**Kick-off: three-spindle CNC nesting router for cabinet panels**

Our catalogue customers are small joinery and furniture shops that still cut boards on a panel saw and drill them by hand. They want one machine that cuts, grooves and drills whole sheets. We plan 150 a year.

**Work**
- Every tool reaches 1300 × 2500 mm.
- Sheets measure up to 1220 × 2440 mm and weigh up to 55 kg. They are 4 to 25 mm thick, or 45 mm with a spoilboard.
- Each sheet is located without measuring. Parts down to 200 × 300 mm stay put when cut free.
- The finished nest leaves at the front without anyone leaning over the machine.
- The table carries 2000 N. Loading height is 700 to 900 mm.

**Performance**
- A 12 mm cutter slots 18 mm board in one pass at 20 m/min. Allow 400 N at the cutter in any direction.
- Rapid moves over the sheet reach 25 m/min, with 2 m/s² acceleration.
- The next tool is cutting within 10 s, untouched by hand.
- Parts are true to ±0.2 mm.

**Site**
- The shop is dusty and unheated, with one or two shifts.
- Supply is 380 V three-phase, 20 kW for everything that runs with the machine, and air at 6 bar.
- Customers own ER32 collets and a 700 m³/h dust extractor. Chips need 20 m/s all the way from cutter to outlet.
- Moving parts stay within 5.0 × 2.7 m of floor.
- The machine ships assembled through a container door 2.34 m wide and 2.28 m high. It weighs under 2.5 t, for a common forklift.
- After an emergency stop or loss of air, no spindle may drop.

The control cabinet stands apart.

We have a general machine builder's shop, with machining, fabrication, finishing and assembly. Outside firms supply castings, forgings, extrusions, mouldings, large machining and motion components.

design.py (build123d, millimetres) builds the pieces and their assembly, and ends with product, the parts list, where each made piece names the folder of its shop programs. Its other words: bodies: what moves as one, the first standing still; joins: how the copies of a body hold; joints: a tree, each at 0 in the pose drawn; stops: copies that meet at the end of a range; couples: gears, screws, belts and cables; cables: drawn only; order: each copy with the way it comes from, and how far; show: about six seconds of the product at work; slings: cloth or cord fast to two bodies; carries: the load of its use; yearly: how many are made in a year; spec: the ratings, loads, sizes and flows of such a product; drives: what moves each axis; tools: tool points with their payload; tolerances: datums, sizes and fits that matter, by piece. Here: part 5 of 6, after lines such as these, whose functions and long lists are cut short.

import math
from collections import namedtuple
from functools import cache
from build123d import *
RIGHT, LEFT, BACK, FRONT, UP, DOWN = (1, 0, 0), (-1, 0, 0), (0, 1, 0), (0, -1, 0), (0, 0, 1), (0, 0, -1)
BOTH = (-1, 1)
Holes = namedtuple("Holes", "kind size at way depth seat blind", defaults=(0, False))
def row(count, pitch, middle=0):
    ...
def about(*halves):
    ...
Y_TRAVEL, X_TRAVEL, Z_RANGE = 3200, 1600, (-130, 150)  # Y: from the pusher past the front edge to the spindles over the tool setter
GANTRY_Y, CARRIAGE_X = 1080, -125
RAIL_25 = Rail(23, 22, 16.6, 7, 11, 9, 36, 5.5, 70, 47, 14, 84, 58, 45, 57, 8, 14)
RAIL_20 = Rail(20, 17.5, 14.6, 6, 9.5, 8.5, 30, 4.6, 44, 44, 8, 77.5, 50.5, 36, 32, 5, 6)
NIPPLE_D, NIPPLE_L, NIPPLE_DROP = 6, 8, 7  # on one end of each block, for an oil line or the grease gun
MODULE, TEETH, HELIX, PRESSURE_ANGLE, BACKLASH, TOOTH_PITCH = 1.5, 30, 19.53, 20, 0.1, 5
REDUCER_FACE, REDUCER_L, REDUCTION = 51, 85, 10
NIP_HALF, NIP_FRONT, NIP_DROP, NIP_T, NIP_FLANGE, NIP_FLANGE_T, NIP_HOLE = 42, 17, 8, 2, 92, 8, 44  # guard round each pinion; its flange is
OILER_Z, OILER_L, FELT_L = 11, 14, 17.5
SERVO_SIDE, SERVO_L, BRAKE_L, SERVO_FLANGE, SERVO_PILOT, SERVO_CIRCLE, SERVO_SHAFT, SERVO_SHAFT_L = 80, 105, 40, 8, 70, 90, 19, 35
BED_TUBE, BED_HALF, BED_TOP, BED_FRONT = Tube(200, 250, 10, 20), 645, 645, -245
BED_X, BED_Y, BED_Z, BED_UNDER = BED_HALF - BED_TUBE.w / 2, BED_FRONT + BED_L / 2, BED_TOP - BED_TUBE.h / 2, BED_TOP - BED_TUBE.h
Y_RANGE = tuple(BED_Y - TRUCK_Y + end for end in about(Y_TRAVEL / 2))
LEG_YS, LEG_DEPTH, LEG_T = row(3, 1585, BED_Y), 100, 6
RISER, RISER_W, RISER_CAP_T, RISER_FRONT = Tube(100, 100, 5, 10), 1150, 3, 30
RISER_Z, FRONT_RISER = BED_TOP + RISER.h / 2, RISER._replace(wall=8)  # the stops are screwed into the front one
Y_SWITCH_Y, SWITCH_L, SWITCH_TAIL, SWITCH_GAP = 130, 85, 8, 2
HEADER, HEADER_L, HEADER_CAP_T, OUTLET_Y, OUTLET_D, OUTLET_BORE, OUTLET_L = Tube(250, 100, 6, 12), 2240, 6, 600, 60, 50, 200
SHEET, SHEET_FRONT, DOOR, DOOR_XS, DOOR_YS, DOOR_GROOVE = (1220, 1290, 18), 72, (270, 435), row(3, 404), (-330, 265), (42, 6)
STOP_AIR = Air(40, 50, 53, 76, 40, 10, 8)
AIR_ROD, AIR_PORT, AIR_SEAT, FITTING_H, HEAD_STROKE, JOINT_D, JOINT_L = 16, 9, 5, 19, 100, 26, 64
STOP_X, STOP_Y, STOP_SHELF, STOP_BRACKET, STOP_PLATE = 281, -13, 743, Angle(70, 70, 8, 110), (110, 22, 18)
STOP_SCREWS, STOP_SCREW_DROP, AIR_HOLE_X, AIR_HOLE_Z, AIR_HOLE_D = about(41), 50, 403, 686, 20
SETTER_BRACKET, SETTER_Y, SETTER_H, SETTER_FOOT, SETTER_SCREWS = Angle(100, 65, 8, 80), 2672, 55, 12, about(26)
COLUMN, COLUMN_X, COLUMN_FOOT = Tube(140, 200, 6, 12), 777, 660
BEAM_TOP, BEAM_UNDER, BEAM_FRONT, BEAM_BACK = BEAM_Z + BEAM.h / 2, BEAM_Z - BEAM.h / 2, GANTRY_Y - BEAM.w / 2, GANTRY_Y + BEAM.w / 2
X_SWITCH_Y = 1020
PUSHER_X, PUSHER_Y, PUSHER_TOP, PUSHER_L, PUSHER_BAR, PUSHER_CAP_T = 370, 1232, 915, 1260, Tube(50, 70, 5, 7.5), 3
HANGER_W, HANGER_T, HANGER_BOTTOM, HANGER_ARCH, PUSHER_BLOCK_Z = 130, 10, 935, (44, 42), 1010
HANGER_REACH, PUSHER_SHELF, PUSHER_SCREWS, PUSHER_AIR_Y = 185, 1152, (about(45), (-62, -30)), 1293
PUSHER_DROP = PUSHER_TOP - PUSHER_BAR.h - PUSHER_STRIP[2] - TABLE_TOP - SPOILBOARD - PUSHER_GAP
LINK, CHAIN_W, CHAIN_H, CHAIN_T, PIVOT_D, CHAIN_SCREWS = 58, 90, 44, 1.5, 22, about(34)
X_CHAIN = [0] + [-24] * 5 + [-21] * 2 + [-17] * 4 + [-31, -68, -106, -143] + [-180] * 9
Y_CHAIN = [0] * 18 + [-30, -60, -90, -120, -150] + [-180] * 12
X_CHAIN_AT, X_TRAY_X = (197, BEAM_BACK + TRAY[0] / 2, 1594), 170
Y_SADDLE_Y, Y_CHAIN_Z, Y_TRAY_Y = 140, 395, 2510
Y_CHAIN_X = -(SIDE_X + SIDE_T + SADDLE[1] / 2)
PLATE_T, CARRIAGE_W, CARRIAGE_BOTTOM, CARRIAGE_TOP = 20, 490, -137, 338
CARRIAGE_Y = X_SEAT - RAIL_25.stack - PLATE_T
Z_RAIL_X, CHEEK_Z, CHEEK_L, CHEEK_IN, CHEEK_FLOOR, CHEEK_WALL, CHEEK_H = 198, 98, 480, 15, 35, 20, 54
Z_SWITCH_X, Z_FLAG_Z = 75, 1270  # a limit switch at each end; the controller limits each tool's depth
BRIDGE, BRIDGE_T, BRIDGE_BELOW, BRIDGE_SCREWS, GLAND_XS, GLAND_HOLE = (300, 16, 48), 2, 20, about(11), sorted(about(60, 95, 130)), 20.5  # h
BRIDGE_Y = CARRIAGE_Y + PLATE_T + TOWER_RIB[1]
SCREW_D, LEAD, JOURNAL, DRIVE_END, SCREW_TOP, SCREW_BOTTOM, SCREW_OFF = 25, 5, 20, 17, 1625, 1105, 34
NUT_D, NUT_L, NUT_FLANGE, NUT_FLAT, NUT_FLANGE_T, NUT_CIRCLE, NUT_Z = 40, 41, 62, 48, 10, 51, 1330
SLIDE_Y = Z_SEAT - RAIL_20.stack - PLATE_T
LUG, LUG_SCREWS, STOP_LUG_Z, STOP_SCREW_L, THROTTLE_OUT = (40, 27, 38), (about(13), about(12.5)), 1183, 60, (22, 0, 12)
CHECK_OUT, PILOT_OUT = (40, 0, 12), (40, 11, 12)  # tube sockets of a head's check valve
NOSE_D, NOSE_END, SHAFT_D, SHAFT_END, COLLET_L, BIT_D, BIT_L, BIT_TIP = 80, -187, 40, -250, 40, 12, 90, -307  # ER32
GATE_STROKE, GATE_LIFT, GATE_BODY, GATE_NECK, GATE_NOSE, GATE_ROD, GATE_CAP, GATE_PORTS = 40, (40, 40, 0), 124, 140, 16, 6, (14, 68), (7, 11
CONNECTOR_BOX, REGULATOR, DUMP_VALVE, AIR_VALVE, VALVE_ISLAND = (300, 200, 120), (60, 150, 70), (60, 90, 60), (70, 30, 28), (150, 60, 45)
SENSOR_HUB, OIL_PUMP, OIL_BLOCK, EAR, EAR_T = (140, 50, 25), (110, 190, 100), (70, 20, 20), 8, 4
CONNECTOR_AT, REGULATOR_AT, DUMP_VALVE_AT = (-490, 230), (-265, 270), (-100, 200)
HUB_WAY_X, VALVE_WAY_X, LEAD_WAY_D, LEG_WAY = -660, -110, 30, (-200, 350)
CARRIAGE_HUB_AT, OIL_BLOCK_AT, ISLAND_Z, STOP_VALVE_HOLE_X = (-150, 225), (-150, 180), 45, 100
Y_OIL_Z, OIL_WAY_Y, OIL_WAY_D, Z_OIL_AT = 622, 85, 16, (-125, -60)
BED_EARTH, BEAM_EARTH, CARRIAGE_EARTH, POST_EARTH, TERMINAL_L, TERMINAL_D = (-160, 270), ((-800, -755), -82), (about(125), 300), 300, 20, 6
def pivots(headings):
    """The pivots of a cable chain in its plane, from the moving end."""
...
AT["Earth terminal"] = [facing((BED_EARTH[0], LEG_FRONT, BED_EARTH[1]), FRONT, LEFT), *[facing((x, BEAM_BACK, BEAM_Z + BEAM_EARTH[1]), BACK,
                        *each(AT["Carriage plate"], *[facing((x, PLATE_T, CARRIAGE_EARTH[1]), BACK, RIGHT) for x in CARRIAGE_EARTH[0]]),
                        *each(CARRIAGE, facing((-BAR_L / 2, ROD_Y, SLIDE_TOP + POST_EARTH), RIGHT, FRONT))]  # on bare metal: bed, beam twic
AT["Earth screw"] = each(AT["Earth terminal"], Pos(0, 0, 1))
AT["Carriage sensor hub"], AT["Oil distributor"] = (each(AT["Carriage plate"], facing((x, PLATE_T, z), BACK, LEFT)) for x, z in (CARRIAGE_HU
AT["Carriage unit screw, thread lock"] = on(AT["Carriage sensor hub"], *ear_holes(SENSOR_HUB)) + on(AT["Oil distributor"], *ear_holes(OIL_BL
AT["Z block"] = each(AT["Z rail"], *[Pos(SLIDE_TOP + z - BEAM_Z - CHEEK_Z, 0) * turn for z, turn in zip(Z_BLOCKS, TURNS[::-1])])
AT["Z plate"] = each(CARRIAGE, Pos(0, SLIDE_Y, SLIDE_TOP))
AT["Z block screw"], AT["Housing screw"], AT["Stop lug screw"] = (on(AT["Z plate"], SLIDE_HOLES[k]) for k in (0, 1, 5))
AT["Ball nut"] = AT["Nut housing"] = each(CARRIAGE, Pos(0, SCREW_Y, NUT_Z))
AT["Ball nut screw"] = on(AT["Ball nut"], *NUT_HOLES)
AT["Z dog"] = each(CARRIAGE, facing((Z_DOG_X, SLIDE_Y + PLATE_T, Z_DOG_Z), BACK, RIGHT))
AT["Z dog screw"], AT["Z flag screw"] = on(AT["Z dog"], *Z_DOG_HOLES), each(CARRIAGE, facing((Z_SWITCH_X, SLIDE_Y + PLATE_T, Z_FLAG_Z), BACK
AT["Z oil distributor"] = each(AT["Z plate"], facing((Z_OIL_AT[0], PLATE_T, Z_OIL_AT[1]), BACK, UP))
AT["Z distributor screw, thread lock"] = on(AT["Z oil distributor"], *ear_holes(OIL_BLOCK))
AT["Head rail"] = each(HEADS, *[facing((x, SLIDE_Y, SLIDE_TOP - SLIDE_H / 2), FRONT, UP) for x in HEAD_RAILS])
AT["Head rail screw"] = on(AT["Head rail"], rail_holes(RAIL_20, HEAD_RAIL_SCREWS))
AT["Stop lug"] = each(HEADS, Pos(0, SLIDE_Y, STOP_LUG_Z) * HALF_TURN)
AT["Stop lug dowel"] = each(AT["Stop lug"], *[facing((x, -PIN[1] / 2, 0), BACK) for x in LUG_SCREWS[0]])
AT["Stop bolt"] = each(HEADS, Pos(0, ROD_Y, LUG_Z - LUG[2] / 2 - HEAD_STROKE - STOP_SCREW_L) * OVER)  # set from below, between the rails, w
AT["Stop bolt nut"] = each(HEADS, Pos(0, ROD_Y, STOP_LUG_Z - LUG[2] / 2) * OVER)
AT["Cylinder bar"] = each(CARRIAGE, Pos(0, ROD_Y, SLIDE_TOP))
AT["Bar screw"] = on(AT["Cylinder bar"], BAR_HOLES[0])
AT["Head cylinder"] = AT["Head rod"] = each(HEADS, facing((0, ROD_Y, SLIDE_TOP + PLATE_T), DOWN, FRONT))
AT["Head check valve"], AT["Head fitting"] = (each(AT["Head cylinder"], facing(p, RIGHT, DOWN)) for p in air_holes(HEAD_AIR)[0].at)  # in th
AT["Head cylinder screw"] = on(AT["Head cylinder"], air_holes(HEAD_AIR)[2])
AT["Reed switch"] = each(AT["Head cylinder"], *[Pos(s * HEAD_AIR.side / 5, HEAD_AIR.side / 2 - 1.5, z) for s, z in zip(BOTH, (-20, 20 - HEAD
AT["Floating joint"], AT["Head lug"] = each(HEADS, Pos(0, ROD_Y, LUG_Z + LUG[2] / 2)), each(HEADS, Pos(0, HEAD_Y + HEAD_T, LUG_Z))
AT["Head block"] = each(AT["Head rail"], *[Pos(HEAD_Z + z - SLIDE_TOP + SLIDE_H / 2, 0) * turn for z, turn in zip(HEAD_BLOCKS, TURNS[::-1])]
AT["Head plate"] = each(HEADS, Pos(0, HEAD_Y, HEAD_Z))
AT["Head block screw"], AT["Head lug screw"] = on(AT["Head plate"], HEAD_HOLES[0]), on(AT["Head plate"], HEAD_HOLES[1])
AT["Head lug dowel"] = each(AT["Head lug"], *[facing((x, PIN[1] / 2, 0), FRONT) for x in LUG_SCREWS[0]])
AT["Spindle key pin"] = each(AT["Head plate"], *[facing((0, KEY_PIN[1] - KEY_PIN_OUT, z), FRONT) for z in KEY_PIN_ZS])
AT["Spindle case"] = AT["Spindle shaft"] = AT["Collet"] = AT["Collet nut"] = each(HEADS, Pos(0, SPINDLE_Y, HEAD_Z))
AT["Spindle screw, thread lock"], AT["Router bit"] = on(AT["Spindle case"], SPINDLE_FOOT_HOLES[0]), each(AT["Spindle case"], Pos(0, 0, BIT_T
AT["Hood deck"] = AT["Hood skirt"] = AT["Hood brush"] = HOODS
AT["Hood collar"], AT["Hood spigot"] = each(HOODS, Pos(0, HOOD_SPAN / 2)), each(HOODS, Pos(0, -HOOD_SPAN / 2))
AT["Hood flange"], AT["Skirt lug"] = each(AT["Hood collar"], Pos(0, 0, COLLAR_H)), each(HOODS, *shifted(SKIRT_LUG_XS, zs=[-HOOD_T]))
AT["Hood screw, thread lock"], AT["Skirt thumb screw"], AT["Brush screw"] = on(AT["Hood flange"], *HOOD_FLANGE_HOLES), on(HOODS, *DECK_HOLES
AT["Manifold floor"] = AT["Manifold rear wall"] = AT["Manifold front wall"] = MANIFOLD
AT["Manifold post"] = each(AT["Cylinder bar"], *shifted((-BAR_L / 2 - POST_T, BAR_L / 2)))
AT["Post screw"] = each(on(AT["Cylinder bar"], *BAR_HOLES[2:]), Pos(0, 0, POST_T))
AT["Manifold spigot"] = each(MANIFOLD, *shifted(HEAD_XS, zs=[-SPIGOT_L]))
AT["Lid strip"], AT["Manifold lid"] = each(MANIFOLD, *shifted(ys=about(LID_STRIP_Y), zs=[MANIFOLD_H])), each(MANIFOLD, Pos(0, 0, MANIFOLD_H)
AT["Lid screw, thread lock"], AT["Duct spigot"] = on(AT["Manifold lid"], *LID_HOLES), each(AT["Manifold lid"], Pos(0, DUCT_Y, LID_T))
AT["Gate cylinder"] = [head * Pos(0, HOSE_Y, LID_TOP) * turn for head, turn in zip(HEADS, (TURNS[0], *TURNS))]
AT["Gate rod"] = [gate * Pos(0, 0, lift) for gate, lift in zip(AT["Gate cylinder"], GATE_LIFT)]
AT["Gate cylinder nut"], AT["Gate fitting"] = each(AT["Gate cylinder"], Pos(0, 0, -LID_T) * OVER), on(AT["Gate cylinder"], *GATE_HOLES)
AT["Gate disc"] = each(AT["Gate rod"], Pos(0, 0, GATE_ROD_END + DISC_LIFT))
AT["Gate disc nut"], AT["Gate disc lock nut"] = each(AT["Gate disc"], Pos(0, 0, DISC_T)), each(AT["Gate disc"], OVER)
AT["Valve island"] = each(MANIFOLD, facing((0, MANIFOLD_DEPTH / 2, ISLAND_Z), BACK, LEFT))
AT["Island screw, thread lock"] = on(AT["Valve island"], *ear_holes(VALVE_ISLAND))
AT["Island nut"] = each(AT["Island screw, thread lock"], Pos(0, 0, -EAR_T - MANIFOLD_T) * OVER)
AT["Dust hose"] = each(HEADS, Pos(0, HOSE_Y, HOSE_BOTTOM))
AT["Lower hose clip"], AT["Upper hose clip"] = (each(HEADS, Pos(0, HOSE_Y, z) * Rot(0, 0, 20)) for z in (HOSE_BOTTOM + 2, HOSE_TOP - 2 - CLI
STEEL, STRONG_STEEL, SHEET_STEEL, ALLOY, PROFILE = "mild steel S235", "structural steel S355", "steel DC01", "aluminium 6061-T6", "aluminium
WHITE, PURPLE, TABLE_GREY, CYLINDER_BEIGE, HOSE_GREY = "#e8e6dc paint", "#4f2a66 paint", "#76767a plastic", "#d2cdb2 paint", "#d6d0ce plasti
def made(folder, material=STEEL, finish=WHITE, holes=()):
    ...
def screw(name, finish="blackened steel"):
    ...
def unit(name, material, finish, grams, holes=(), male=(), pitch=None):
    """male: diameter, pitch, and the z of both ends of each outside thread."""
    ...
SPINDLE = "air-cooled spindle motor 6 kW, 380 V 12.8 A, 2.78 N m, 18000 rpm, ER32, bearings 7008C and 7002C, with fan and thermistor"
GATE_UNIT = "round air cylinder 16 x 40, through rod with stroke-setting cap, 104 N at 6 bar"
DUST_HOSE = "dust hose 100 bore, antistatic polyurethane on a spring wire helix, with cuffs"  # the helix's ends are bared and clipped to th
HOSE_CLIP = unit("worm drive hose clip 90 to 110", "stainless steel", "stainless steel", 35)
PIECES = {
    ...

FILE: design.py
    "Spindle shaft": unit(SPINDLE, "steel", "bright steel", 3800, male=(SHAFT_D, 1.5, SHAFT_END, SHAFT_END + 18)),
    "Collet": unit("clamp collet ER32, 12 mm", "spring steel", "bright steel", 140),
    "Collet nut": unit("collet nut ER32, M40 x 1.5", "steel", "blackened steel", 150, [Holes("tap", SHAFT_D, [(0, 0, SHAFT_END - 4)], UP, 19)], pitch=1.5),
    "Spindle screw, thread lock": screw("ISO4762 M8x25"),
    "Router bit": unit("carbide router bit 12 x 32, two flutes", "steel", "bright steel", 80),
    "Hood deck": made("hood_deck", SHEET_STEEL, PURPLE),
    "Hood skirt": made("hood_skirt", SHEET_STEEL, PURPLE),
    "Hood brush": unit("nylon strip brush 53 high in a tapped steel back, bent to the hood", "PA6", "black rubber", 110, BRUSH_HOLES),  # the bristles are one wall
    "Hood collar": made("hood_collar", STEEL, PURPLE),
    "Hood flange": made("hood_flange", STEEL, PURPLE),
    "Hood screw, thread lock": screw("ISO4762 M6x20"),
    "Skirt lug": made("skirt_lug", STEEL, PURPLE),
    "Skirt thumb screw": unit("knurled thumb screw M5 x 10, with collar, head 20 x 11.5", "stainless steel", "stainless steel", 15, male=(5, 0.8, -10, 0)),
    "Hood spigot": made("hose_spigot", STEEL, PURPLE),
    "Brush screw": screw("ISO7380 M4x6", "zinc steel"),
    "Manifold floor": made("manifold_floor", SHEET_STEEL, PURPLE),
    "Manifold rear wall": made("manifold_rear_wall", SHEET_STEEL, PURPLE),
    "Manifold front wall": made("manifold_front_wall", SHEET_STEEL, PURPLE),
    "Manifold post": made("manifold_post", STEEL, PURPLE),
    "Post screw": screw("ISO4762 M8x20"),
    "Manifold spigot": made("hose_spigot", STEEL, PURPLE),
    "Lid strip": made("lid_strip", STEEL, PURPLE),
    "Manifold lid": made("manifold_lid", SHEET_STEEL, PURPLE),
    "Lid screw, thread lock": screw("ISO4762 M4x10", "zinc steel"),
    "Duct spigot": made("duct_spigot", STEEL, PURPLE),
    "Gate cylinder": unit(GATE_UNIT, "stainless steel", "stainless steel", 75, GATE_HOLES, male=(GATE_NOSE, 1.5, -14, 0)),
    "Gate rod": unit(GATE_UNIT, "stainless steel", "chrome", 85, male=(GATE_ROD, 1, GATE_ROD_END, GATE_ROD_END + 20)),
    "Gate cylinder nut": screw("ISO4035 M16x1.5", "zinc steel"),
    "Gate fitting": unit("push-in pneumatic fitting M5, 4 mm tube", "brass", "nickel", 4, male=(5, 0.8, -3, 0)),
    "Gate disc": made("gate_disc", SHEET_STEEL, "zinc steel"),
    "Gate disc nut": screw("ISO4035 M6", "zinc steel"),
    "Gate disc lock nut": screw("ISO4035 M6", "zinc steel"),
    "Valve island": unit("valve island, six solenoid valves 5/2 24 V DC, with a 4 mm branch at each head's lowering outlet and six sensor inputs", "aluminium", "aluminium", 950),
    "Island screw, thread lock": screw("ISO4762 M5x12"),
    "Island nut": screw("ISO4032 M5", "zinc steel"),
    "Dust hose": {**unit(DUST_HOSE, "TPU", HOSE_GREY, 520), "flexible": True},
    "Lower hose clip": HOSE_CLIP,
    "Upper hose clip": HOSE_CLIP,
}


def copies(*names, part=(0, 1)):
    """The copies of these pieces; part = (k, n): the k-th of n equal shares of each."""
    k, n = part
    return [f"{name}-{i + 1}" for name in names for i in range(k * len(AT[name]) // n, (k + 1) * len(AT[name]) // n)]


def place_of(copy):
    name, _, number = copy.rpartition("-")
    return AT[name][int(number) - 1]


def spot(copy, *point):
    return tuple(round(v, 3) for v in (place_of(copy) * Pos(*point or (0, 0, 0))).position)


def way_of(copy, way):
    return tuple(round(v, 4) + 0.0 for v in Vector(spot(copy, *(100 * Vector(way)))).sub(Vector(spot(copy))).normalized())


def earths(*numbers):
    return [f"Earth {part}-{n}" for part in ("terminal", "screw") for n in numbers]


SIDES, THREE = ("right", "left"), range(3)
DRIVE_NAMES, DRIVE_BODIES = ("right Y", "left Y", "X"), ("gantry", "gantry", "carriage")
DRIVE_CASES = ("Reducer case", "Reducer washer", "Reducer screw, thread lock", "Servo case", "Servo screw", "Pinion guard flange", "Pinion guard wall", "Pinion oiler", "Oiler nut")
BODIES = {
    "bed": copies("Bed tube"),
    "gantry": copies(
        "Y block", "Side plate", "Y block screw", "Column knee", "Column base", "Column tube", "Column rib", "Cap gusset", "Column cap", "Beam pad", "Beam washer",
        "Beam bolt", "Beam dowel", "Drive cover lid", "Drive cover wall", "Drive cover screw", "Y switch", "Y switch nut", "Y switch lock nut", "Y chain saddle", "Saddle screw",
        "Beam tube", "Beam cap", "X rail strip", "X rail", "X rack strip", "X rack", "X rail screw", "X rack screw", "X chain tray", "X buffer plate",
        "X buffer screw", "X buffer", "X flag screw", "Pusher valve", "Beam sensor hub", "Oil pump", "Beam unit screw, thread lock", "Pusher bracket", "Pusher bracket screw",
        "Pusher cylinder screw", "Pusher cylinder", "Pusher fitting", "Pusher block", "Pusher block screw", "X chain", "Beam grommet", "Beam lead grommet", "Column grommet", "Saddle nut",
        "Y oil distributor", "Y distributor screw, thread lock", "Hand hole cover", "Hand hole screw, thread lock", "Pusher rib", "Pusher reed switch")
    + earths(2, 3)
    + [c for k in (0, 1) for c in copies(*DRIVE_CASES, part=(k, 3))] + copies("Y chain screw", "Y chain nut", part=(0, 2)) + copies("X chain screw", "X chain nut", part=(1, 2)),
    "pusher": copies("Pusher rod", "Pusher bar", "Pusher stem", "Pusher cap", "Pusher screw, thread lock", "Pusher strip", "Pusher strip screw, thread lock", "Pusher joint", "Pusher rail", "Pusher rail screw",
                     "Pusher gusset", "Pusher stop rod, thread lock", "Pusher stop nut", "Pusher stop lock nut"),
    "carriage": copies(
        "X block", "Carriage plate", "X block screw", "Shelf screw", "X motor shelf", "X switch", "X switch nut", "X switch lock nut", "X dog", "X dog screw", "Carriage cheek",
        "Cheek screw", "Z rail", "Z rail screw", "Z buffer", "Z switch", "Z switch nut", "Z switch lock nut", "Fixed support", "Floating support", "Support screw", "Z motor plate",
        "Z servo case", "Motor plate screw", "Z servo screw", "Chain arm", "Chain arm screw, thread lock", "X chain saddle", "Carriage sensor hub", "Oil distributor",
        "Carriage unit screw, thread lock", "Tower rib", "Tower rib screw", "Cable bridge", "Bridge screw, thread lock", "Cable gland", "Gland nut", "Cheek dowel", "Z buffer seat", "Buffer seat screw")
    + copies(*DRIVE_CASES, part=(2, 3)) + copies("X chain screw", "X chain nut", part=(0, 2)) + earths(4, 5),
    "Z screw": copies("Ball screw", "Fixed bearing ring", "Floating bearing ring", "Screw lock nut", "Coupling", "Z servo shaft"),
    "Z slide": copies(
        "Z block", "Z plate", "Z block screw", "Housing screw", "Stop lug screw", "Ball nut", "Nut housing", "Ball nut screw", "Z dog", "Z dog screw",
        "Z flag screw", "Head rail", "Head rail screw", "Stop lug", "Stop bolt", "Stop bolt nut", "Cylinder bar", "Bar screw", "Head cylinder screw",
        "Head cylinder", "Head check valve", "Head fitting", "Reed switch", "Manifold floor", "Manifold rear wall", "Manifold front wall", "Manifold post", "Post screw",
        "Manifold spigot", "Lid strip", "Manifold lid", "Lid screw, thread lock", "Duct spigot", "Gate cylinder", "Gate cylinder nut", "Gate fitting", "Valve island",
        "Island screw, thread lock", "Island nut", "Dust hose", "Upper hose clip", "Z oil distributor", "Z distributor screw, thread lock", "Stop lug dowel") + earths(6),
    **{f"{name} pinion": copies("Pinion", "Pinion washer", "Pinion end screw, thread lock", "Reducer output", part=(k, 3)) for k, name in enumerate(DRIVE_NAMES)},
    **{f"{name} rotor": copies("Servo shaft", "Reducer input", part=(k, 3)) for k, name in enumerate(DRIVE_NAMES)},
    **{f"head {k + 1}": copies(
        "Head rod", "Floating joint", "Head lug", "Head block", "Head plate", "Head block screw", "Head lug screw", "Spindle case", "Spindle screw, thread lock", "Hood deck",
        "Hood skirt", "Hood brush", "Hood collar", "Hood spigot", "Brush screw", "Lower hose clip", "Hood flange", "Hood screw, thread lock", "Skirt lug", "Skirt thumb screw",
        "Head lug dowel", "Spindle key pin", part=(k, 3)) for k in THREE},
    **{f"spindle {k + 1}": copies("Spindle shaft", "Collet", "Collet nut", "Router bit", part=(k, 3)) for k in THREE},
    **{f"gate {k + 1}": copies("Gate rod", "Gate disc", "Gate disc nut", "Gate disc lock nut", part=(k, 3)) for k in THREE},
    **{f"stop {k + 1}": [f"Stop rod-{k + 1}", *copies("Stop plate", "Stop plate screw, thread lock", part=(k, 2))] for k in (0, 1)},
    **{f"stop {k + 3}": [f"Stop rod-{k + 3}", *copies("Side stop pin", "Side stop stud, thread lock", part=(k, 2))] for k in (0, 1)},
}


def joined(kind, parent, *children):
    """Each copy of the children is joined to the copy of the parent whose share it belongs to."""
    parents = copies(*parent) if isinstance(parent, tuple) else copies(parent)
    return [[c, parents[i * len(parents) // len(AT[name])], kind] for name in children for i, c in enumerate(copies(name))]


def spanning(kind, first, second):
    return [[a, b, kind] for a in first for b in second]


LEG_PLATES = [copies("Leg plate", part=(0, 2)), copies("Middle leg plate"), copies("Leg plate", part=(1, 2))]
JOINS = [  # frames are MIG welded, sheet work TIG welded
    *joined("weld", "Bed tube", "Bed end plate", "Y rail strip", "Y rack strip"),
    *spanning("weld", copies("Cross tube", "Leg plate", "Middle leg plate", "Front riser", "Riser"), copies("Bed tube")),
    *[j for k in THREE for j in spanning("weld", copies("Leg side", "Leg floor", "Foot pad", part=(k, 3)), LEG_PLATES[k])],
    *joined("weld", ("Front riser", "Riser"), "Riser cap"), ["Side stop bracket-1", "Riser cap-6", "weld"], ["Side stop bracket-2", "Riser cap-2", "weld"], ["Setter bracket-1", "Riser-5", "weld"],

    *[j for k in (0, 1) for j in spanning("weld", copies("Table bearer", part=(k, 2)), copies("Front riser", "Riser")[3 * k:3 * k + 3])],
    *spanning("weld", copies("Vacuum header"), copies("Cross tube")[1:5]), *joined("weld", "Vacuum header", "Header cap", "Header outlet"),
    *spanning("weld", copies("Y chain tray"), ["Leg side-4", "Leg side-6"]),
    *joined("glue", "Vacuum pipe", "Zone valve", "Pipe seal"), *joined("glue", "End trim", "End trim tape"), *joined("glue", "Side trim", "Side trim tape"),
    *joined("glue", "End table panel", "End trim tape"), *spanning("glue", copies("Side trim tape"), copies("Middle table panel", "End table panel")),
    # Cord and grommets are squeezed into place, and are drawn at their fitted width
    *spanning("press", copies("Zone gasket"), ["End table panel-1"]), *spanning("press", copies("Short zone gasket"), ["End table panel-2"]), *joined("press", "Middle table panel", "Middle zone gasket"),
    *joined("press", "Front riser", "Riser grommet"), *joined("press", "Beam tube", "Beam grommet", "Beam lead grommet"), *joined("press", "Column base", "Column grommet"),
    ["Leg grommet-1", "Middle leg plate-2", "press"], ["Leg grommet-2", "Middle leg plate-1", "press"],
    ["Workpiece-1", "End table panel-1", "rests"], ["Workpiece-1", "Middle table panel-1", "rests"],
    *joined("weld", "Column base", "Side plate", "Column knee", "Column tube", "Column rib"), *joined("weld", "Side plate", "Column knee"),
    *joined("weld", "Column tube", "Column rib", "Cap gusset", "Column cap"), *joined("weld", "Column cap", "Cap gusset"),
    *joined("weld", "Drive cover lid", "Drive cover wall"), *joined("weld", "Pusher bracket", "Pusher rib"),
    # Dowels are m6 in H7, drawn at the nominal size
    *joined("press", "Column cap", "Beam dowel"), *joined("press", "Carriage plate", "Cheek dowel"), *joined("press", "Stop lug", "Stop lug dowel"),
    *joined("press", "Head plate", "Head lug dowel", "Spindle key pin"),
    *joined("weld", "Beam tube", "Beam pad", "Beam cap", "X rail strip", "X rack strip", "X chain tray"),
    *joined("weld", "Pusher bar", "Pusher cap", "Pusher gusset"), *joined("weld", "Pinion guard flange", "Pinion guard wall"), *joined("weld", "Chain arm", "X chain saddle"),
    *joined("clamp", "Servo shaft", "Reducer input"), ["Coupling-1", "Ball screw-1", "clamp"], ["Coupling-1", "Z servo shaft-1", "clamp"],
    *joined("press", "Ball screw", "Floating bearing ring"),  # a light fit, kept by the unit's circlip
    *joined("clamp", "Head cylinder", "Reed switch"), *joined("clamp", "Stop cylinder", "Stop reed switch"), ["Pusher reed switch-1", "Pusher cylinder-1", "clamp"],
    *joined("clamp", "Router bit", "Collet"),
    *joined("weld", "Manifold floor", "Manifold rear wall", "Manifold front wall", "Manifold spigot"), *joined("weld", "Manifold rear wall", "Manifold post", "Manifold front wall"),
    ["Lid strip-1", "Manifold front wall-1", "weld"], ["Lid strip-2", "Manifold rear wall-1", "weld"], *joined("weld", "Manifold lid", "Duct spigot"),
    *joined("weld", "Hood deck", "Hood collar", "Hood spigot"), *joined("weld", "Hood collar", "Hood flange"), *joined("weld", "Hood skirt", "Skirt lug"),
    *joined("clamp", "Upper hose clip", "Dust hose", "Manifold spigot"), *joined("clamp", "Lower hose clip", "Dust hose", "Hood spigot"),  # each clip squeezes the hose onto its spigot
]


def joint(name, kind, base, moves, copy, axis, travel=None):
    return {"name": name, "type": kind, "on": base, "moves": moves, "at": spot(copy), "axis": axis, **({"range": travel} if travel else {})}


X_RANGE = (-X_TRAVEL / 2 - CARRIAGE_X, X_TRAVEL / 2 - CARRIAGE_X)
BEHIND_SHEET = SHEET_FRONT + SHEET[1] + 2 * PUSHER_BAR.w - PUSHER_Y  # Y at which the pusher comes down
JOINTS = [
    joint("Y", "slide", "bed", "gantry", "Y block-2", BACK, Y_RANGE),
    joint("X", "slide", "gantry", "carriage", "X block-3", RIGHT, X_RANGE),
    joint("Z", "slide", "carriage", "Z slide", "Z block-1", UP, Z_RANGE),  # with a head down, the controller stops the tool at the table
    joint("Z screw", "hinge", "carriage", "Z screw", "Ball screw-1", UP),
    {**joint("pusher", "slide", "gantry", "pusher", "Pusher rod-1", DOWN, (0, PUSHER_DROP)), "after": {"Y": BEHIND_SHEET}},  # while it is down, the Y drives are limited to their rated torque
    *[joint(f"{name} {part}", "hinge", DRIVE_BODIES[k], f"{name} {part}", f"Reducer case-{k + 1}", way_of(f"Reducer case-{k + 1}", UP)) for k, name in enumerate(DRIVE_NAMES) for part in ("pinion", "rotor")],
    *[joint(f"head {n}", "slide", "Z slide", f"head {n}", f"Head rod-{n}", DOWN, (0, HEAD_STROKE)) for n in (1, 2, 3)],
    *[joint(f"spindle {n}", "hinge", f"head {n}", f"spindle {n}", f"Spindle shaft-{n}", DOWN) for n in (1, 2, 3)],
    *[joint(f"gate {n}", "slide", "Z slide", f"gate {n}", f"Gate cylinder-{n}", UP, (-lift, GATE_STROKE - lift)) for n, lift in enumerate(GATE_LIFT, 1)],
    *[joint(f"stop {n}", "slide", "bed", f"stop {n}", f"Stop rod-{n}", UP, (0, STOP_AIR.stroke)) for n in (1, 2, 3, 4)],
]
PINION_TURN = 360 / (TEETH * TOOTH_PITCH)  # degrees a millimetre
COUPLES = [
    *[{"follows": f"{name} pinion", "drive": axis, "ratio": sign * PINION_TURN, "between": [f"Pinion-{n}", rack], "unit": True}
      for n, (name, axis, sign, rack) in enumerate(zip(DRIVE_NAMES, "YYX", (1, -1, -1), copies("Y rack", "X rack")), 1)],
    *[{"follows": f"{name} rotor", "drive": f"{name} pinion", "ratio": REDUCTION, "between": [f"Reducer input-{n}", f"Reducer output-{n}"], "unit": True} for n, name in enumerate(DRIVE_NAMES, 1)],
    {"follows": "Z screw", "drive": "Z", "ratio": -360 / LEAD, "between": ["Ball screw-1", "Ball nut-1"], "unit": True},
]


def drive(name, fixed, moving, rated, peak, speed, brake=False):
    return {"joint": name, "by": [fixed, moving], "rated": rated, "peak": peak, "speed": speed, "brake": brake}


DRIVE_LIST = [  # racks: 2.4 N m x 10 x 0.92 on a radius of 23.9; screw: 2.4 N m x 0.9 on a lead of 5; cylinders at 6 bar
    drive("Y", "Servo case-1", "Servo shaft-1", 920, 2760, 500), drive("Y", "Servo case-2", "Servo shaft-2", 920, 2760, 500),
    drive("X", "Servo case-3", "Servo shaft-3", 920, 2760, 500), drive("Z", "Z servo case-1", "Z servo shaft-1", 2700, 8100, 167, True),
    *[drive("pusher", f"Pusher cylinder-{n}", f"Pusher rod-{n}", 1050, 1178, 100) for n in (1, 2)],
    *[drive(f"head {n}", f"Head cylinder-{n}", f"Head rod-{n}", 1050, 1178, 100) for n in (1, 2, 3)],
    *[drive(f"spindle {n}", f"Spindle case-{n}", f"Spindle shaft-{n}", 2.78, 3.2, 18000 * 6) for n in (1, 2, 3)],
    *[drive(f"gate {n}", f"Gate cylinder-{n}", f"Gate rod-{n}", 100, 104, 130) for n in (1, 2, 3)],
    *[drive(f"stop {n}", f"Stop cylinder-{n}", f"Stop rod-{n}", 630, 754, 100) for n in (1, 2, 3, 4)],
]


# The control cabinet, the vacuum pump, the extractor, the fence and the light curtain stand apart; the cabinet's cables plug into the connector box under the bed, one for each motor and three for 24 V and signals.
# Supply rails, from the cabinet's isolator and breakers (380 V three-phase, 20 kW):
#   380 V, 13 A from one 7.5 kW inverter, through three interlocked contactors: one spindle at a time
#   220 V, 4.8 A (14.4 A at peak) from each of four 750 W servo drives, which trip on overload
#   24 V DC, 10 A from a switching supply, with a fused terminal for each branch: Z brake 0.5 A (fuse 1 A), each spindle fan 0.6 A (1 A), zone valves 2.5 A (3.15 A),
#     the bed's other valves and sensors 0.4 A (1 A), the beam's hub with the oil pump 1.2 A (2 A), the carriage's hub 0.9 A (2 A)
#   Earth: a core in each motor's cable, and 6 mm2 wires from the connector box to the bed and the beam, and on to the carriage and the dust manifold; the hoses' helices bond the hoods
#   Air, 6 bar, through the filter regulator and the dump valve
# Loads, each with its driver or input and its cable:
#   Spindles 1 to 3, with fan and thermistor: inverter, 24 V and thermistor relay; a screened cable each, 4 x 2.5 + 4 x 0.5, through both chains
#   Left and right Y servos, with encoders: drives Y1 and Y2; a hybrid cable each, 4 x 1.5 + 3 pairs, through the Y chain
#   X servo with encoder; Z servo with encoder and brake: drives X and Z, the brake by the Z drive's relay; hybrid cables through both chains
#   Four Y switches, pusher valve and reed switch, oil pump: controller inputs and outputs; leads to the beam's hub, then a 12-core cable through the Y chain
#   X switch, two Z switches; valve island with the heads' six reed switches: controller; leads to the carriage's hub, then an 18-core cable through both chains
#   Six zone valves, stop valve, the stops' four reed switches, dump valve, pressure switch, tool setter: controller; leads along the bed to the connector box
#   Interlock: no cut starts until the reed switches tell that the stops are down and the pusher is up, and the pusher comes down only with the stops down
#   Stop buttons, on the cabinet and the handwheel, the fence's door switches and the light curtain: a two-channel safety relay has the drives halt and the inverter
#     brake the spindle through a resistor; its delayed contacts then drop the drives' and the inverter's contactors, let the Z brake in, and cut the
#     24 V of the air valves, so that the dump valve vents the cylinders; pilot check valves keep the heads and the pusher up, and the vacuum keeps the sheet
#     But the door switches and the curtain leave the dump valve and the stop valve their 24 V, so that the stops stay up while a sheet is laid against them;
#     only the heads' and the pusher's valves lose theirs, and spring back to lifting
POWER, SERVO_CABLE, SIGNAL, LEAD_D, AIR_MAIN, AIR_TUBE, THIN_TUBE, LANE = 11, 10, 8, 4, 8, 6, 4, 12.5
BLACK, ORANGE, BLUE, CLEAR, GREEN_YELLOW = "black rubber", "orange plastic", "blue plastic", "#dfe3e6 plastic", "#8fae2a plastic"
EARTH_D, BOX_PROUD = 4.5, 6


def corners(body, *points):
    return [(body, Vector(p)) for p in points]


def cable(d, finish, way):
    """A cable along straight lines, with a bend at each corner of its way."""
    points = [p for _, p in way]
    legs = [b - a for a, b in zip(points, points[1:])]
    rooms = [leg.length / (1 if k in (0, len(legs) - 1) else 2) - 0.5 for k, leg in enumerate(legs)]
    through = [(way[0][0], points[0], legs[0])]
    for k, (body, corner) in enumerate(way[1:-1]):
        reach = min(5 * d, rooms[k], rooms[k + 1])
        through += [(body, corner + leg.normalized() * s * reach, leg) for s, leg in zip(BOTH, legs[k:])]
    through.append((way[-1][0], points[-1], legs[-1]))
    return {"d": d, "finish": finish, "through": [[body, [round(v, 1) for v in p], [round(v, 3) for v in leg.normalized()]] for body, p, leg in through]}


def chain_corners(copy, headings, moving, fixed):
    """The pivots at which a chain turns, from its fixed end."""
    turns = [p for p, a, b in zip(pivots(headings)[1:], headings, headings[1:]) if a != b]
    return [(moving if z == 0 and x <= LINK else fixed, Vector(spot(copy, x, 0, z))) for x, z in reversed(turns)]


def socket(copy, size, ways, k):
    return Vector(spot(copy, row(ways, size[0] / ways)[k], 0, size[2] + BOX_PROUD))


def plugged(body, end, way, stand):
    """The last two corners of a lead that goes into a socket facing this way."""
    return corners(body, end + Vector(way) * stand, end)


BOX_Y, WAY_AT = LEG_FRONT - CONNECTOR_BOX[2] / 2, (-COLUMN_X, GANTRY_Y)
TRUNK_PARTS = [  # the middle line of the bundle: along the bed and through the Y chain; up the left column; out of the beam and through the X chain
    corners("bed", (CONNECTOR_AT[0] - CONNECTOR_BOX[0] / 2, BOX_Y, Y_CHAIN_FIXED[1]), (Y_CHAIN_X, BOX_Y, Y_CHAIN_FIXED[1])) + chain_corners("Y chain-1", Y_CHAIN, "gantry", "bed"),
    corners("gantry", (Y_CHAIN_X, Y_CHAIN_START + 2 * LINK, Y_CHAIN_Z), (Y_CHAIN_X, GANTRY_Y, Y_CHAIN_Z), (*WAY_AT, 610)),
    corners("gantry", (*WAY_AT, X_CHAIN_FIXED[1]), (-COLUMN_X, X_CHAIN_AT[1], X_CHAIN_FIXED[1])) + chain_corners("X chain-1", X_CHAIN, "carriage", "gantry"),
    corners("carriage", spot("X chain-1"))]


def lane(across, up, parts):
    """One cable's corners in the bundle, through so many of its parts."""
    trunk = [corner for part in TRUNK_PARTS for corner in part]
    legs = [(b - a).normalized() for (_, a), (_, b) in zip(trunk, trunk[1:])]
    side = Vector(0, across, up) * LANE
    way = [(trunk[0][0], trunk[0][1] + side)]
    for (body, corner), a, b in zip(trunk[1:], legs, legs[1:]):
        slip = side.dot(b) / (1 + a.dot(b))
        way.append((body, corner + side - a * slip))
        side -= (a + b) * slip
    return way[:sum(len(part) for part in TRUNK_PARTS[:parts])]


def onward(way, body, x=None, y=None, z=None):
    """Adds a corner that differs from the last only in what is given."""
    return way + corners(body, [old if new is None else new for old, new in zip(way[-1][1], (x, y, z))])


def air_lane(up, parts):
    """From the dump valve, under the connector box and into the bundle."""
    way, start = lane(-1.5, up, parts)[1:], Vector(spot("Air dump valve-1", up * LANE, -DUMP_VALVE[1] / 2, DUMP_VALVE[2] / 2))
    front, low, join = BOX_Y - 70, 100 - up * LANE, way[0][1]
    return corners("bed", start, (start.X, start.Y, low), (CONNECTOR_AT[0], front, low), (join.X, front, low), (join.X, front, join.Z)) + way[1:]


def servo_plug(copy, length, side=0):
    """A point on a servo's plug: on its outer face, or on one of its sides."""
    return Vector(spot(copy, 12 * side, -SERVO_SIDE / 2 - (8 if side else 16), length - 37))


def y_servo_cable(n, way):
    end = servo_plug(f"Servo case-{n}", SERVO_L)
    return cable(SERVO_CABLE, ORANGE, way + corners("gantry", (end.X, GANTRY_Y, end.Z + 59)) + plugged("gantry", end, UP, 59))


def slack_loop(k, top, shift=0):
    """Through the bridge's k-th gland, and up to the top of a free loop that takes up the travel of Z and of a head."""
    x = CARRIAGE_X + GLAND_XS[k] + shift
    return corners("carriage", (x, BRIDGE_Y + 60, X_CHAIN_AT[2]), (x, BRIDGE_Y - 85, X_CHAIN_AT[2]), (x, BRIDGE_Y - 85, top))


def spindle_cable(k):
    gland, x, top = (1, 4, 5)[k], CARRIAGE_X + (-110, 50, 110)[k], 1830
    way, plug = onward(lane(0.5, k - 1, 3), "carriage", x=CARRIAGE_X + GLAND_XS[gland]), Vector(spot(f"Spindle case-{k + 1}", 0, PLUG_Y, PLUG_TOP))
    return cable(POWER, BLACK, way + slack_loop(gland, top) + corners("Z slide", (x, 770, top), (x, 750, 1650)) + plugged(f"head {k + 1}", plug, UP, 90))


def beam_hub(k):
    return socket("Beam sensor hub-1", SENSOR_HUB, 8, 7 - k)


def carriage_hub(k):
    return socket("Carriage sensor hub-1", SENSOR_HUB, 8, k)


def to_beam_hub(k, shift=(0, 0)):
    """From inside the beam, out of its back and into the hub's k-th socket."""
    x, z, end = HUB_WAY_X + shift[0], beam_hub(k).Z + shift[1], beam_hub(k)
    return corners("gantry", (x, WAY_AT[1], z), (x, end.Y + 45, z)) + plugged("gantry", end, BACK, 45)


def y_switch_lead(n):
    start, s = Vector(spot(f"Y switch-{n + 1}", 0, 0, SWITCH_L + SWITCH_TAIL)), -BOTH[n // 2]
    x, y, z = s * COLUMN_X + 4 * BOTH[n % 2], GANTRY_Y + 27, 560 + 8 * (n % 2)
    way = corners("gantry", start, (s * 858, start.Y, start.Z), (s * 858, start.Y, z), (s * 858, y, z), (x, y, z), (x, y, 1095))
    return cable(LEAD_D, BLACK, way + to_beam_hub(1 + n, (about(5.5)[n // 2], about(5.5)[n % 2])))


def fitting(copy, height=FITTING_H):
    return Vector(spot(copy, 0, 0, height))


def stop_tube(n):
    start, s, shift = fitting(f"Stop fitting-{n + 1}"), BOTH[n // 2], 3.5 * BOTH[n % 2]
    z, end = AIR_HOLE_Z - shift, Vector(spot("Stop valve-1", -AIR_VALVE[0] / 3 * BOTH[n % 2], 4 * s, AIR_VALVE[2] + BOX_PROUD))
    inside = RISER_FRONT + RISER.w / 2
    return cable(AIR_TUBE, BLACK, corners("bed", start, start + Vector(s * 28, 0, 0), (s * AIR_HOLE_X, STOP_Y + 8, z), (s * AIR_HOLE_X, inside, z), (s * STOP_VALVE_HOLE_X, inside, z),
                                          (s * STOP_VALVE_HOLE_X, end.Y + 35, z)) + plugged("bed", end, BACK, 35))


def side_stop_tube(n):
    start, end = fitting(f"Stop fitting-{n + 5}"), socket("Stop valve-1", AIR_VALVE, 3, 2 * (1 - n))
    x, z = -RISER_W / 2 - 12 - 8 * n, RISER_Z + 15
    return cable(AIR_TUBE, BLACK, corners("bed", start, start + Vector(0, -30, 0), (x, start.Y - 110, z), (x, end.Y + 60 + 8 * n, z)) + plugged("bed", end, BACK, 60 + 8 * n))


def front_pin_tube(n):
    """From the front pin's cylinder, close under the table, to the stop valve."""
    start, end = fitting(f"Stop fitting-{n + 7}"), socket("Stop valve-1", AIR_VALVE, 3, 2 * (1 - n)) + Vector(-6, 0, 0)
    stand, z = 45 + 7 * n, 728
    y = end.Y + stand
    return cable(AIR_TUBE, BLACK, corners("bed", start, (start.X, y, start.Z), (start.X + 160, y, z), (end.X - 150, y, z)) + plugged("bed", end, BACK, stand))


def pusher_tube(n):
    start, end = fitting(f"Pusher fitting-{n + 1}"), socket("Pusher valve-1", AIR_VALVE, 3, 2 * (n % 2)) + Vector(0, 0, 4 * BOTH[n // 2])
    return cable(AIR_TUBE, BLACK, corners("gantry", start, (start.X * 0.8, start.Y, start.Z), (start.X * 0.3, end.Y + 35, 1060)) + plugged("gantry", end, BACK, 35))


def island(k, z, depth):
    return Vector(spot("Valve island-1", row(6, VALVE_ISLAND[0] / 6)[5 - k], z, depth))


def head_tube(n):
    name, out = (("Head check valve", CHECK_OUT), ("Head fitting", THROTTLE_OUT))[n % 2]
    start, end = Vector(spot(f"{name}-{n // 2 + 1}", *out)), island(n, -VALVE_ISLAND[1] / 2, 30)
    beside = [start + Vector(16, 0, 70)] * (n % 2 == 0)
    return cable(AIR_TUBE, BLACK, corners("Z slide", start, start + Vector(0, 0, 25), *beside, (start.X + 16 * (1 - n % 2), start.Y - 20, 1660)) + plugged("Z slide", end, DOWN, 50))


def pilot_tube(k):
    """From a head's check valve to the branch at its lowering outlet."""
    start, end = Vector(spot(f"Head check valve-{k + 1}", *PILOT_OUT)), island(2 * k + 1, -VALVE_ISLAND[1] / 2, 40)
    return cable(THIN_TUBE, CLEAR, corners("Z slide", start, start + Vector(0, 0, 25), start + Vector(-6, 0, 70), (start.X - 6, start.Y - 10, 1660)) + plugged("Z slide", end, DOWN, 50))


def reed_lead(n):
    start, end = Vector(spot(f"Reed switch-{n + 1}", 0, 0, -12)), island(n, 0, VALVE_ISLAND[2] + BOX_PROUD)
    return cable(3, BLACK, corners("Z slide", start, (start.X, start.Y, 1620)) + plugged("Z slide", end, BACK, 25))


def gate_tube(n):
    start, end = fitting(f"Gate fitting-{n + 1}", 14), island(n, VALVE_ISLAND[1] / 2, 30)
    out = Vector(way_of(f"Gate fitting-{n + 1}", UP))
    loop = [start + out * 20, start + out * 20 + Vector(0, 60, 8)] if n % 2 == 0 else [start + out * (40, 24, 75)[n // 2]] + [start + out * 36 + Vector(0, 25, -50), start + Vector(0, 80, -90)] * (n == 1)
    return cable(THIN_TUBE, CLEAR, corners("Z slide", start, *loop) + plugged("Z slide", end, UP, 30))


def bed_lead(k, *points, d=5):
    """A lead from the top of the connector box."""
    x, top = CONNECTOR_AT[0] + row(14, 18)[k], CONNECTOR_AT[1] + CONNECTOR_BOX[1] / 2
    return cable(d, BLACK, corners("bed", (x, BOX_Y, top), (x, BOX_Y, LEG_WAY[1] + 10), *points))


def through_leg(shift):
    return [(LEG_WAY[0] + shift, y, LEG_WAY[1]) for y in (BOX_Y, LEG_FRONT + 2 * LEG_DEPTH)]


def zone_lead(n):
    coil = Vector(spot(f"Zone valve-{n + 1}", 75, 0, 50))
    drop = math.copysign(coil.X, 1) + 40
    under = [(x, coil.Y, BED_UNDER - HEADER.h - 20) for x in (-drop, drop)] if coil.X > 0 else [(-drop, coil.Y, LEG_WAY[1])]
    return bed_lead(n, *(through_leg(about(7)[n % 2]) if coil.Y > BED_Y else []), *under, (math.copysign(drop, coil.X), coil.Y, coil.Z), coil)


def stop_lead(n):
    """From the connector box to a stop's reed switch; those of the front stops go through the riser with the tubes."""
    end, s, inside = Vector(spot(f"Stop reed switch-{n + 1}", 0, 0, -12)), BOTH[n % 2], RISER_FRONT + RISER.w / 2
    x, under = -280 + 8 * n, BED_TOP + 3
    if n == 2:
        return bed_lead(10, (x, 1250, LEG_WAY[1]), (x, 1250, under + 2), (end.X, 1250, under + 2), (end.X, end.Y, under + 2), end, d=3)
    if n == 3:
        return bed_lead(11, (x, 1250, LEG_WAY[1]), (x, 320, LEG_WAY[1]), (x, 320, under + 2), (end.X, 320, under + 2), (end.X, end.Y, under + 2), end, d=3)
    way = [(s * STOP_VALVE_HOLE_X + 5, 240, AIR_HOLE_Z), (s * STOP_VALVE_HOLE_X + 5, inside + 6, AIR_HOLE_Z), (s * (AIR_HOLE_X - 5), inside + 6, AIR_HOLE_Z), (s * (AIR_HOLE_X - 5), end.Y, AIR_HOLE_Z)]
    return bed_lead(8 + n, (x, 1250, LEG_WAY[1]), (x, 240, LEG_WAY[1]), (x, 240, AIR_HOLE_Z), *way, (s * (AIR_HOLE_X - 40), end.Y, under), (end.X, end.Y, under), end, d=3)


def earthed(body, n, stand=25):
    return plugged(body, Vector(spot(f"Earth terminal-{n}", 0, -TERMINAL_L, TERMINAL_D / 2 + 0.5)), UP, stand)


def oil(way):
    return cable(THIN_TUBE, CLEAR, way)


def nipple(copy, rail, stand):
    """The last two corners of an oil line to a guide block."""
    return [spot(copy, rail.block_l / 2 + NIPPLE_L + off, 0, rail.stack - NIPPLE_DROP) for off in (stand, 0)]


def oiler(n, stand):
    return [spot(f"Pinion oiler-{n}", 0, 0, OILER_L + off) for off in (stand, 0)]


def outlet(copy, k, stand):
    return [spot(copy, row(5, OIL_BLOCK[0] / 5)[k], 0, OIL_BLOCK[2] + BOX_PROUD + off) for off in (0, stand)]


def pump_outlet(k):
    return plugged("gantry", Vector(spot("Oil pump-1", -OIL_PUMP[0] / 2, 70 - 15 * k, 60)), RIGHT, 40 - 8 * k)[::-1]


def y_oil_feed(side):
    """From the pump into the beam, and down a column to its distributor."""
    s, end = -BOTH[side], Vector(spot(f"Y oil distributor-{side + 1}", 0, -OIL_BLOCK[1] / 2, 12))
    x, y, z = -COLUMN_X - 8 + 8 * side, GANTRY_Y - 27, X_CHAIN_FIXED[1] + 27
    across = [(x, GANTRY_Y + 40, z), (s * COLUMN_X, y, z)] if s > 0 else [(x, y, z)]
    down = [(s * COLUMN_X, y, 580), (s * 842, y, 580), (s * 842, end.Y, 580)]
    return oil(pump_outlet(1 + side) + corners("gantry", (x, BEAM_BACK + 45, z), *across, *down) + plugged("gantry", end, DOWN, end.Z - 580))


def y_oil_line(side, n):
    """From a column's distributor through its side plate to a Y block, or (the fourth) to the pinion."""
    end = oiler(side + 1, OIL_WAY_Y - NIP_HALF - NIP_T / 2 - OILER_L) if n == 3 else nipple(f"Y block-{3 * side + n + 1}", RAIL_25, OIL_WAY_Y - RAIL_25.block_l / 2 - NIPPLE_L + 2)
    start = outlet(f"Y oil distributor-{side + 1}", (0, 2, 3, 4)[n], 12)
    return oil(corners("gantry", *start, (start[1][0], end[0][1], end[0][2]), *end))


def x_oil_line(n):
    """From the carriage's distributor to an X block, or (the fifth) to the pinion."""
    start = outlet("Oil distributor-1", n, 18)
    if n == 4:
        end = oiler(3, 40)
        return oil(corners("carriage", start[0], (start[0][0], end[0][1], start[0][2]), *end))
    end = nipple(f"X block-{n + 1}", RAIL_25, 45 - 20 * (n // 2))
    x, y, _ = end[0]
    return oil(corners("carriage", *start, (*tuple(start[1])[:2], BEAM_TOP + 30), (x, start[1][1], BEAM_TOP + 30), (x, y, BEAM_TOP + 20), *end))


def z_oil_line(n):
    """Along the back of the Z plate, from its distributor to a Z block, or (the fifth) to the ball nut; head and pusher blocks, which travel little, are greased at their nipples."""
    start, flat = outlet("Z oil distributor-1", (0, 2, 3, 4, 1)[n], 12), SLIDE_Y + PLATE_T + 4
    x, y, z = start[1]
    if n == 4:
        nut = Vector(spot("Ball nut-1", -NUT_FLANGE / 2, -10, NUT_FLANGE_T / 2))
        return oil(corners("Z slide", *start, (x + 22, y, z), (x + 22, flat, nut.Z), (nut.X - 20, flat, nut.Z)) + plugged("Z slide", nut, LEFT, 12))
    end = nipple(f"Z block-{n + 1}", RAIL_20, 14)
    inner = CARRIAGE_X + BOTH[n // 2] * (Z_RAIL_X - 32)
    across = [(x + 22, y, z), (x + 22, flat, NUT_Z + 34 + 6 * n), (inner, flat, NUT_Z + 34 + 6 * n)] if n > 1 else [(inner, y, z)]
    return oil(corners("Z slide", *start, *across, *[(inner, flat, end[0][2])] * (n != 3), *end))


X_PLUG, Z_PLUG = servo_plug("Servo case-3", SERVO_L, 1), servo_plug("Z servo case-1", SERVO_L + BRAKE_L)
ISLAND_AIR, ISLAND_BUS = (Vector(spot("Valve island-1", s * VALVE_ISLAND[0] / 2, s * 16, 28)) for s in BOTH)
OIL_IN, OIL_THROUGH = Vector(spot("Oil distributor-1", 0, -OIL_BLOCK[1] / 2, 12)), Vector(spot("Oil distributor-1", OIL_BLOCK[0] / 2, 0, 14))
Z_OIL_IN = Vector(spot("Z oil distributor-1", OIL_BLOCK[0] / 2, 0, 14))
STOP_VALVE_IN = [Vector(spot("Stop valve-1", -AIR_VALVE[0] / 2, z, 19)) for z in about(7)]
REGULATOR_TOP, SETTER = Vector(spot("Air regulator-1", 0, REGULATOR[1] / 2, 35)), Vector(spot("Tool setter-1", 0, 22, 25))
DUMP_IN, DUMP_OUT, DUMP_COIL = (Vector(spot("Air dump valve-1", -DUMP_VALVE[0] / 2, y, z)) for y, z in ((18, 35), (-22, 45), (36, 50)))
PUSHER_VALVE_IN, PUSHER_REED = Vector(spot("Pusher valve-1", AIR_VALVE[0] / 2, 0, 20)), Vector(spot("Pusher reed switch-1", 0, 0, 12))
Z_SWITCH_TAILS = [Vector(spot(copy, 0, 0, SWITCH_L + SWITCH_TAIL)) for copy in copies("Z switch")]
BEHIND_RIB, BEFORE_RAIL = BRIDGE_Y + 10, CARRIAGE_Y + PLATE_T + 7
CABLES = [
    *[spindle_cable(k) for k in THREE],
    y_servo_cable(1, onward(lane(1.5, 0, 2), "gantry", z=1160) + corners("gantry", (COLUMN_X, GANTRY_Y, 1160), (COLUMN_X, GANTRY_Y, 595))),
    y_servo_cable(2, onward(lane(-1.5, -1, 2)[:-1], "gantry", z=595)),
    cable(SERVO_CABLE, ORANGE, onward(lane(-0.5, -1, 3), "carriage", x=X_PLUG.X + 50) + plugged("carriage", X_PLUG, RIGHT, 50)),
    cable(SERVO_CABLE, ORANGE, onward(lane(-0.5, 0, 3), "carriage", x=Z_PLUG.X) + corners("carriage", (Z_PLUG.X, Z_PLUG.Y + 80, 1680)) + plugged("carriage", Z_PLUG, BACK, 80)),
    cable(SIGNAL, BLACK, onward(lane(1.5, 1, 2), "gantry", z=beam_hub(0).Z) + to_beam_hub(0)),
    cable(SIGNAL, BLACK, onward(lane(-0.5, 1, 3), "carriage", x=carriage_hub(0).X) + plugged("carriage", carriage_hub(0), BACK, 140)),
    cable(AIR_MAIN, BLUE, onward(air_lane(1, 2), "gantry", z=PUSHER_VALVE_IN.Z + 25) + corners("gantry", *[(VALVE_WAY_X, y, PUSHER_VALVE_IN.Z) for y in (WAY_AT[1], PUSHER_VALVE_IN.Y + 25)]) + plugged("gantry", PUSHER_VALVE_IN, LEFT, 30)),
    cable(AIR_MAIN, BLUE, onward(air_lane(0, 3), "carriage", x=CARRIAGE_X + GLAND_XS[3]) + slack_loop(3, 1880) + plugged("Z slide", ISLAND_AIR, RIGHT, 55)),
    cable(SIGNAL, BLACK, plugged("carriage", carriage_hub(3), BACK, 105)[::-1] + slack_loop(2, 1880) + plugged("Z slide", ISLAND_BUS, LEFT, 55)),
    *[y_switch_lead(n) for n in range(4)],
    cable(LEAD_D, BLACK, plugged("carriage", Vector(spot("X switch-1", 0, 0, SWITCH_L + SWITCH_TAIL)), UP, 25)[::-1] + corners("carriage", (carriage_hub(1).X, X_SWITCH_Y, 1435)) + plugged("carriage", carriage_hub(1), BACK, 40)),
    cable(LEAD_D, BLACK, plugged("carriage", Z_SWITCH_TAILS[1], BACK, BEHIND_RIB - Z_SWITCH_TAILS[1].Y)[::-1] + plugged("carriage", carriage_hub(2), BACK, BEHIND_RIB - carriage_hub(2).Y)),
    cable(LEAD_D, BLACK, plugged("carriage", Z_SWITCH_TAILS[0], BACK, 22)[::-1]
          + corners("carriage", *[(CARRIAGE_X + x, y, z) for x, y, z in ((Z_SWITCH_X, BEFORE_RAIL, 1220), (-40, BEFORE_RAIL, 1220), (-40, BEFORE_RAIL, 1330), (-85, 990, 1335))])
          + plugged("carriage", carriage_hub(4), BACK, 35)),
    cable(3, BLACK, corners("gantry", PUSHER_REED, (PUSHER_REED.X, PUSHER_REED.Y, 1030), (beam_hub(5).X, PUSHER_REED.Y, 1030)) + plugged("gantry", beam_hub(5), BACK, 50)),
    cable(LEAD_D, BLACK, plugged("gantry", beam_hub(7), BACK, 25)[::-1] + corners("gantry", *[(x - PUSHER_X, 1236, PUSHER_SHELF + HANGER_T + 3) for x in about(88)]) + plugged("gantry", socket("Pusher valve-1", AIR_VALVE, 3, 1), BACK, 45)),
    cable(LEAD_D, BLACK, plugged("gantry", beam_hub(6), BACK, 70)[::-1] + corners("gantry", (-800, 1320, 1130)) + plugged("gantry", socket("Oil pump-1", OIL_PUMP, 1, 0), BACK, 35)),
    oil(pump_outlet(0) + onward(onward(lane(1.5, -1, 3)[1 - len(TRUNK_PARTS[2]):], "carriage", x=OIL_IN.X), "carriage", y=1075)
        + corners("carriage", (OIL_IN.X, 1075, OIL_IN.Z + 20), (OIL_IN.X, 1000, OIL_IN.Z - 22)) + plugged("carriage", OIL_IN, DOWN, 22)),
    oil(plugged("carriage", OIL_THROUGH, LEFT, 28)[::-1] + corners("carriage", (OIL_THROUGH.X - 28, BRIDGE_Y + 60, OIL_THROUGH.Z)) + slack_loop(0, 1700, 3) + plugged("Z slide", Z_OIL_IN, UP, 325)),
    cable(EARTH_D, GREEN_YELLOW, plugged("bed", Vector(spot("Connector box-1", 135, CONNECTOR_BOX[1] / 2, 15)), UP, 50)[::-1] + earthed("bed", 1, 90)),
    cable(EARTH_D, GREEN_YELLOW, onward(lane(1.5, -1, 3)[:1 - len(TRUNK_PARTS[2])], "gantry", y=BEAM_BACK + 40) + earthed("gantry", 2)),
    cable(EARTH_D, GREEN_YELLOW, earthed("gantry", 3)[::-1] + onward(lane(1.5, 1, 3)[1 - len(TRUNK_PARTS[2]):], "carriage", x=CARRIAGE_X + CARRIAGE_EARTH[0][1]) + earthed("carriage", 5, 40)),
    cable(EARTH_D, GREEN_YELLOW, earthed("carriage", 4)[::-1] + corners("carriage", (CARRIAGE_X + GLAND_XS[0], BRIDGE_Y + 60, 1530)) + slack_loop(0, 1800, -3) + earthed("Z slide", 6, 80)),
    *[line(n) for line in (x_oil_line, z_oil_line) for n in range(5)],
    *[y_oil_feed(side) for side in (0, 1)], *[y_oil_line(side, n) for side in (0, 1) for n in range(4)],
    *[tube(n) for tube in (side_stop_tube, front_pin_tube) for n in (0, 1)], *[stop_lead(n) for n in range(4)], *[pilot_tube(k) for k in THREE],
    *[tube(n) for tube in (stop_tube, pusher_tube) for n in range(4)],
    *[line(n) for line in (head_tube, reed_lead, gate_tube, zone_lead) for n in range(6)],
    bed_lead(6, (-300, 1250, LEG_WAY[1]), (-300, 250, LEG_WAY[1]), (-300, 250, STOP_VALVE_IN[0].Z), STOP_VALVE_IN[0] + Vector(-30, 0, 0), STOP_VALVE_IN[0]),
    bed_lead(7, *through_leg(0), (LEG_WAY[0], SETTER_Y + 190, LEG_WAY[1]), (LEG_WAY[0], SETTER_Y + 190, SETTER.Z), SETTER + Vector(0, 60, 0), SETTER),
    bed_lead(12, (DUMP_COIL.X - 40, BOX_Y - 30, LEG_WAY[1] + 10), DUMP_COIL + Vector(-40, 0, 0), DUMP_COIL),
    bed_lead(13, REGULATOR_TOP + Vector(0, 0, 25), REGULATOR_TOP),
    cable(AIR_MAIN, BLUE, corners("bed", (REGULATOR_AT[0] + REGULATOR[0] / 2, DUMP_IN.Y, DUMP_IN.Z), DUMP_IN)),
    cable(AIR_TUBE, BLACK, plugged("bed", DUMP_OUT, LEFT, 45)[::-1] + corners("bed", (DUMP_OUT.X - 45, 1420, DUMP_OUT.Z), (-320, 1300, 375), (-320, 230, 375), (-320, 230, STOP_VALVE_IN[1].Z))
          + plugged("bed", STOP_VALVE_IN[1], LEFT, 30)),
]


def put(name, way=UP, travel=100, part=(0, 1), also=()):
    """Steps that put a piece's copies in, each from that side of its own frame; also: pieces that go in with it."""
    steps = {}
    for copy in copies(name, part=part):
        steps.setdefault(way_of(copy, way), []).append(copy)
    mates = lambda group: [f"{other}-{c.rpartition('-')[2]}" for c in group for other in also]
    return [{"put": group + mates(group), "from": side, "travel": travel} for side, group in steps.items()]


def screwed(*names, part=(0, 1), travel=45):
    return [step for name in names for step in put(name, UP, travel, part)]


def slipped_in(name, part, travel, middle, *onward):
    """Screws that have no room overhead: each comes from the side, toward this middle point, before it goes into its hole."""
    steps = []
    for copy in copies(name, part=part):
        up, out = Vector(way_of(copy, UP)), Vector(spot(copy)) - Vector(middle)
        side = (out - up * out.dot(up)).normalized() * travel[1]
        steps.append({"put": [copy], "path": [[round(v, 2) for v in move] for move in (up * travel[0], side, *onward)]})
    return steps


def built(group, steps, way, travel):
    return [{"group": group, "steps": steps}, {"put": ["@" + group], "from": way, "travel": travel}]


def switch_steps(name, part=(0, 1)):
    return [*put(f"{name} lock nut", UP, 20, part), *put(name, UP, 100, part), *screwed(f"{name} nut", part=part, travel=70)]


def leg_steps(k):
    share, (front, rear) = (k, 3), LEG_PLATES[k]
    return built(f"leg {k + 1}", [
        {"put": [front]}, *[{"put": copies(name, part=share), "from": BACK, "travel": 100} for name in ("Foot pad", "Leg side", "Leg floor")],
        {"put": [rear], "from": BACK, "travel": 50}], DOWN, 150)
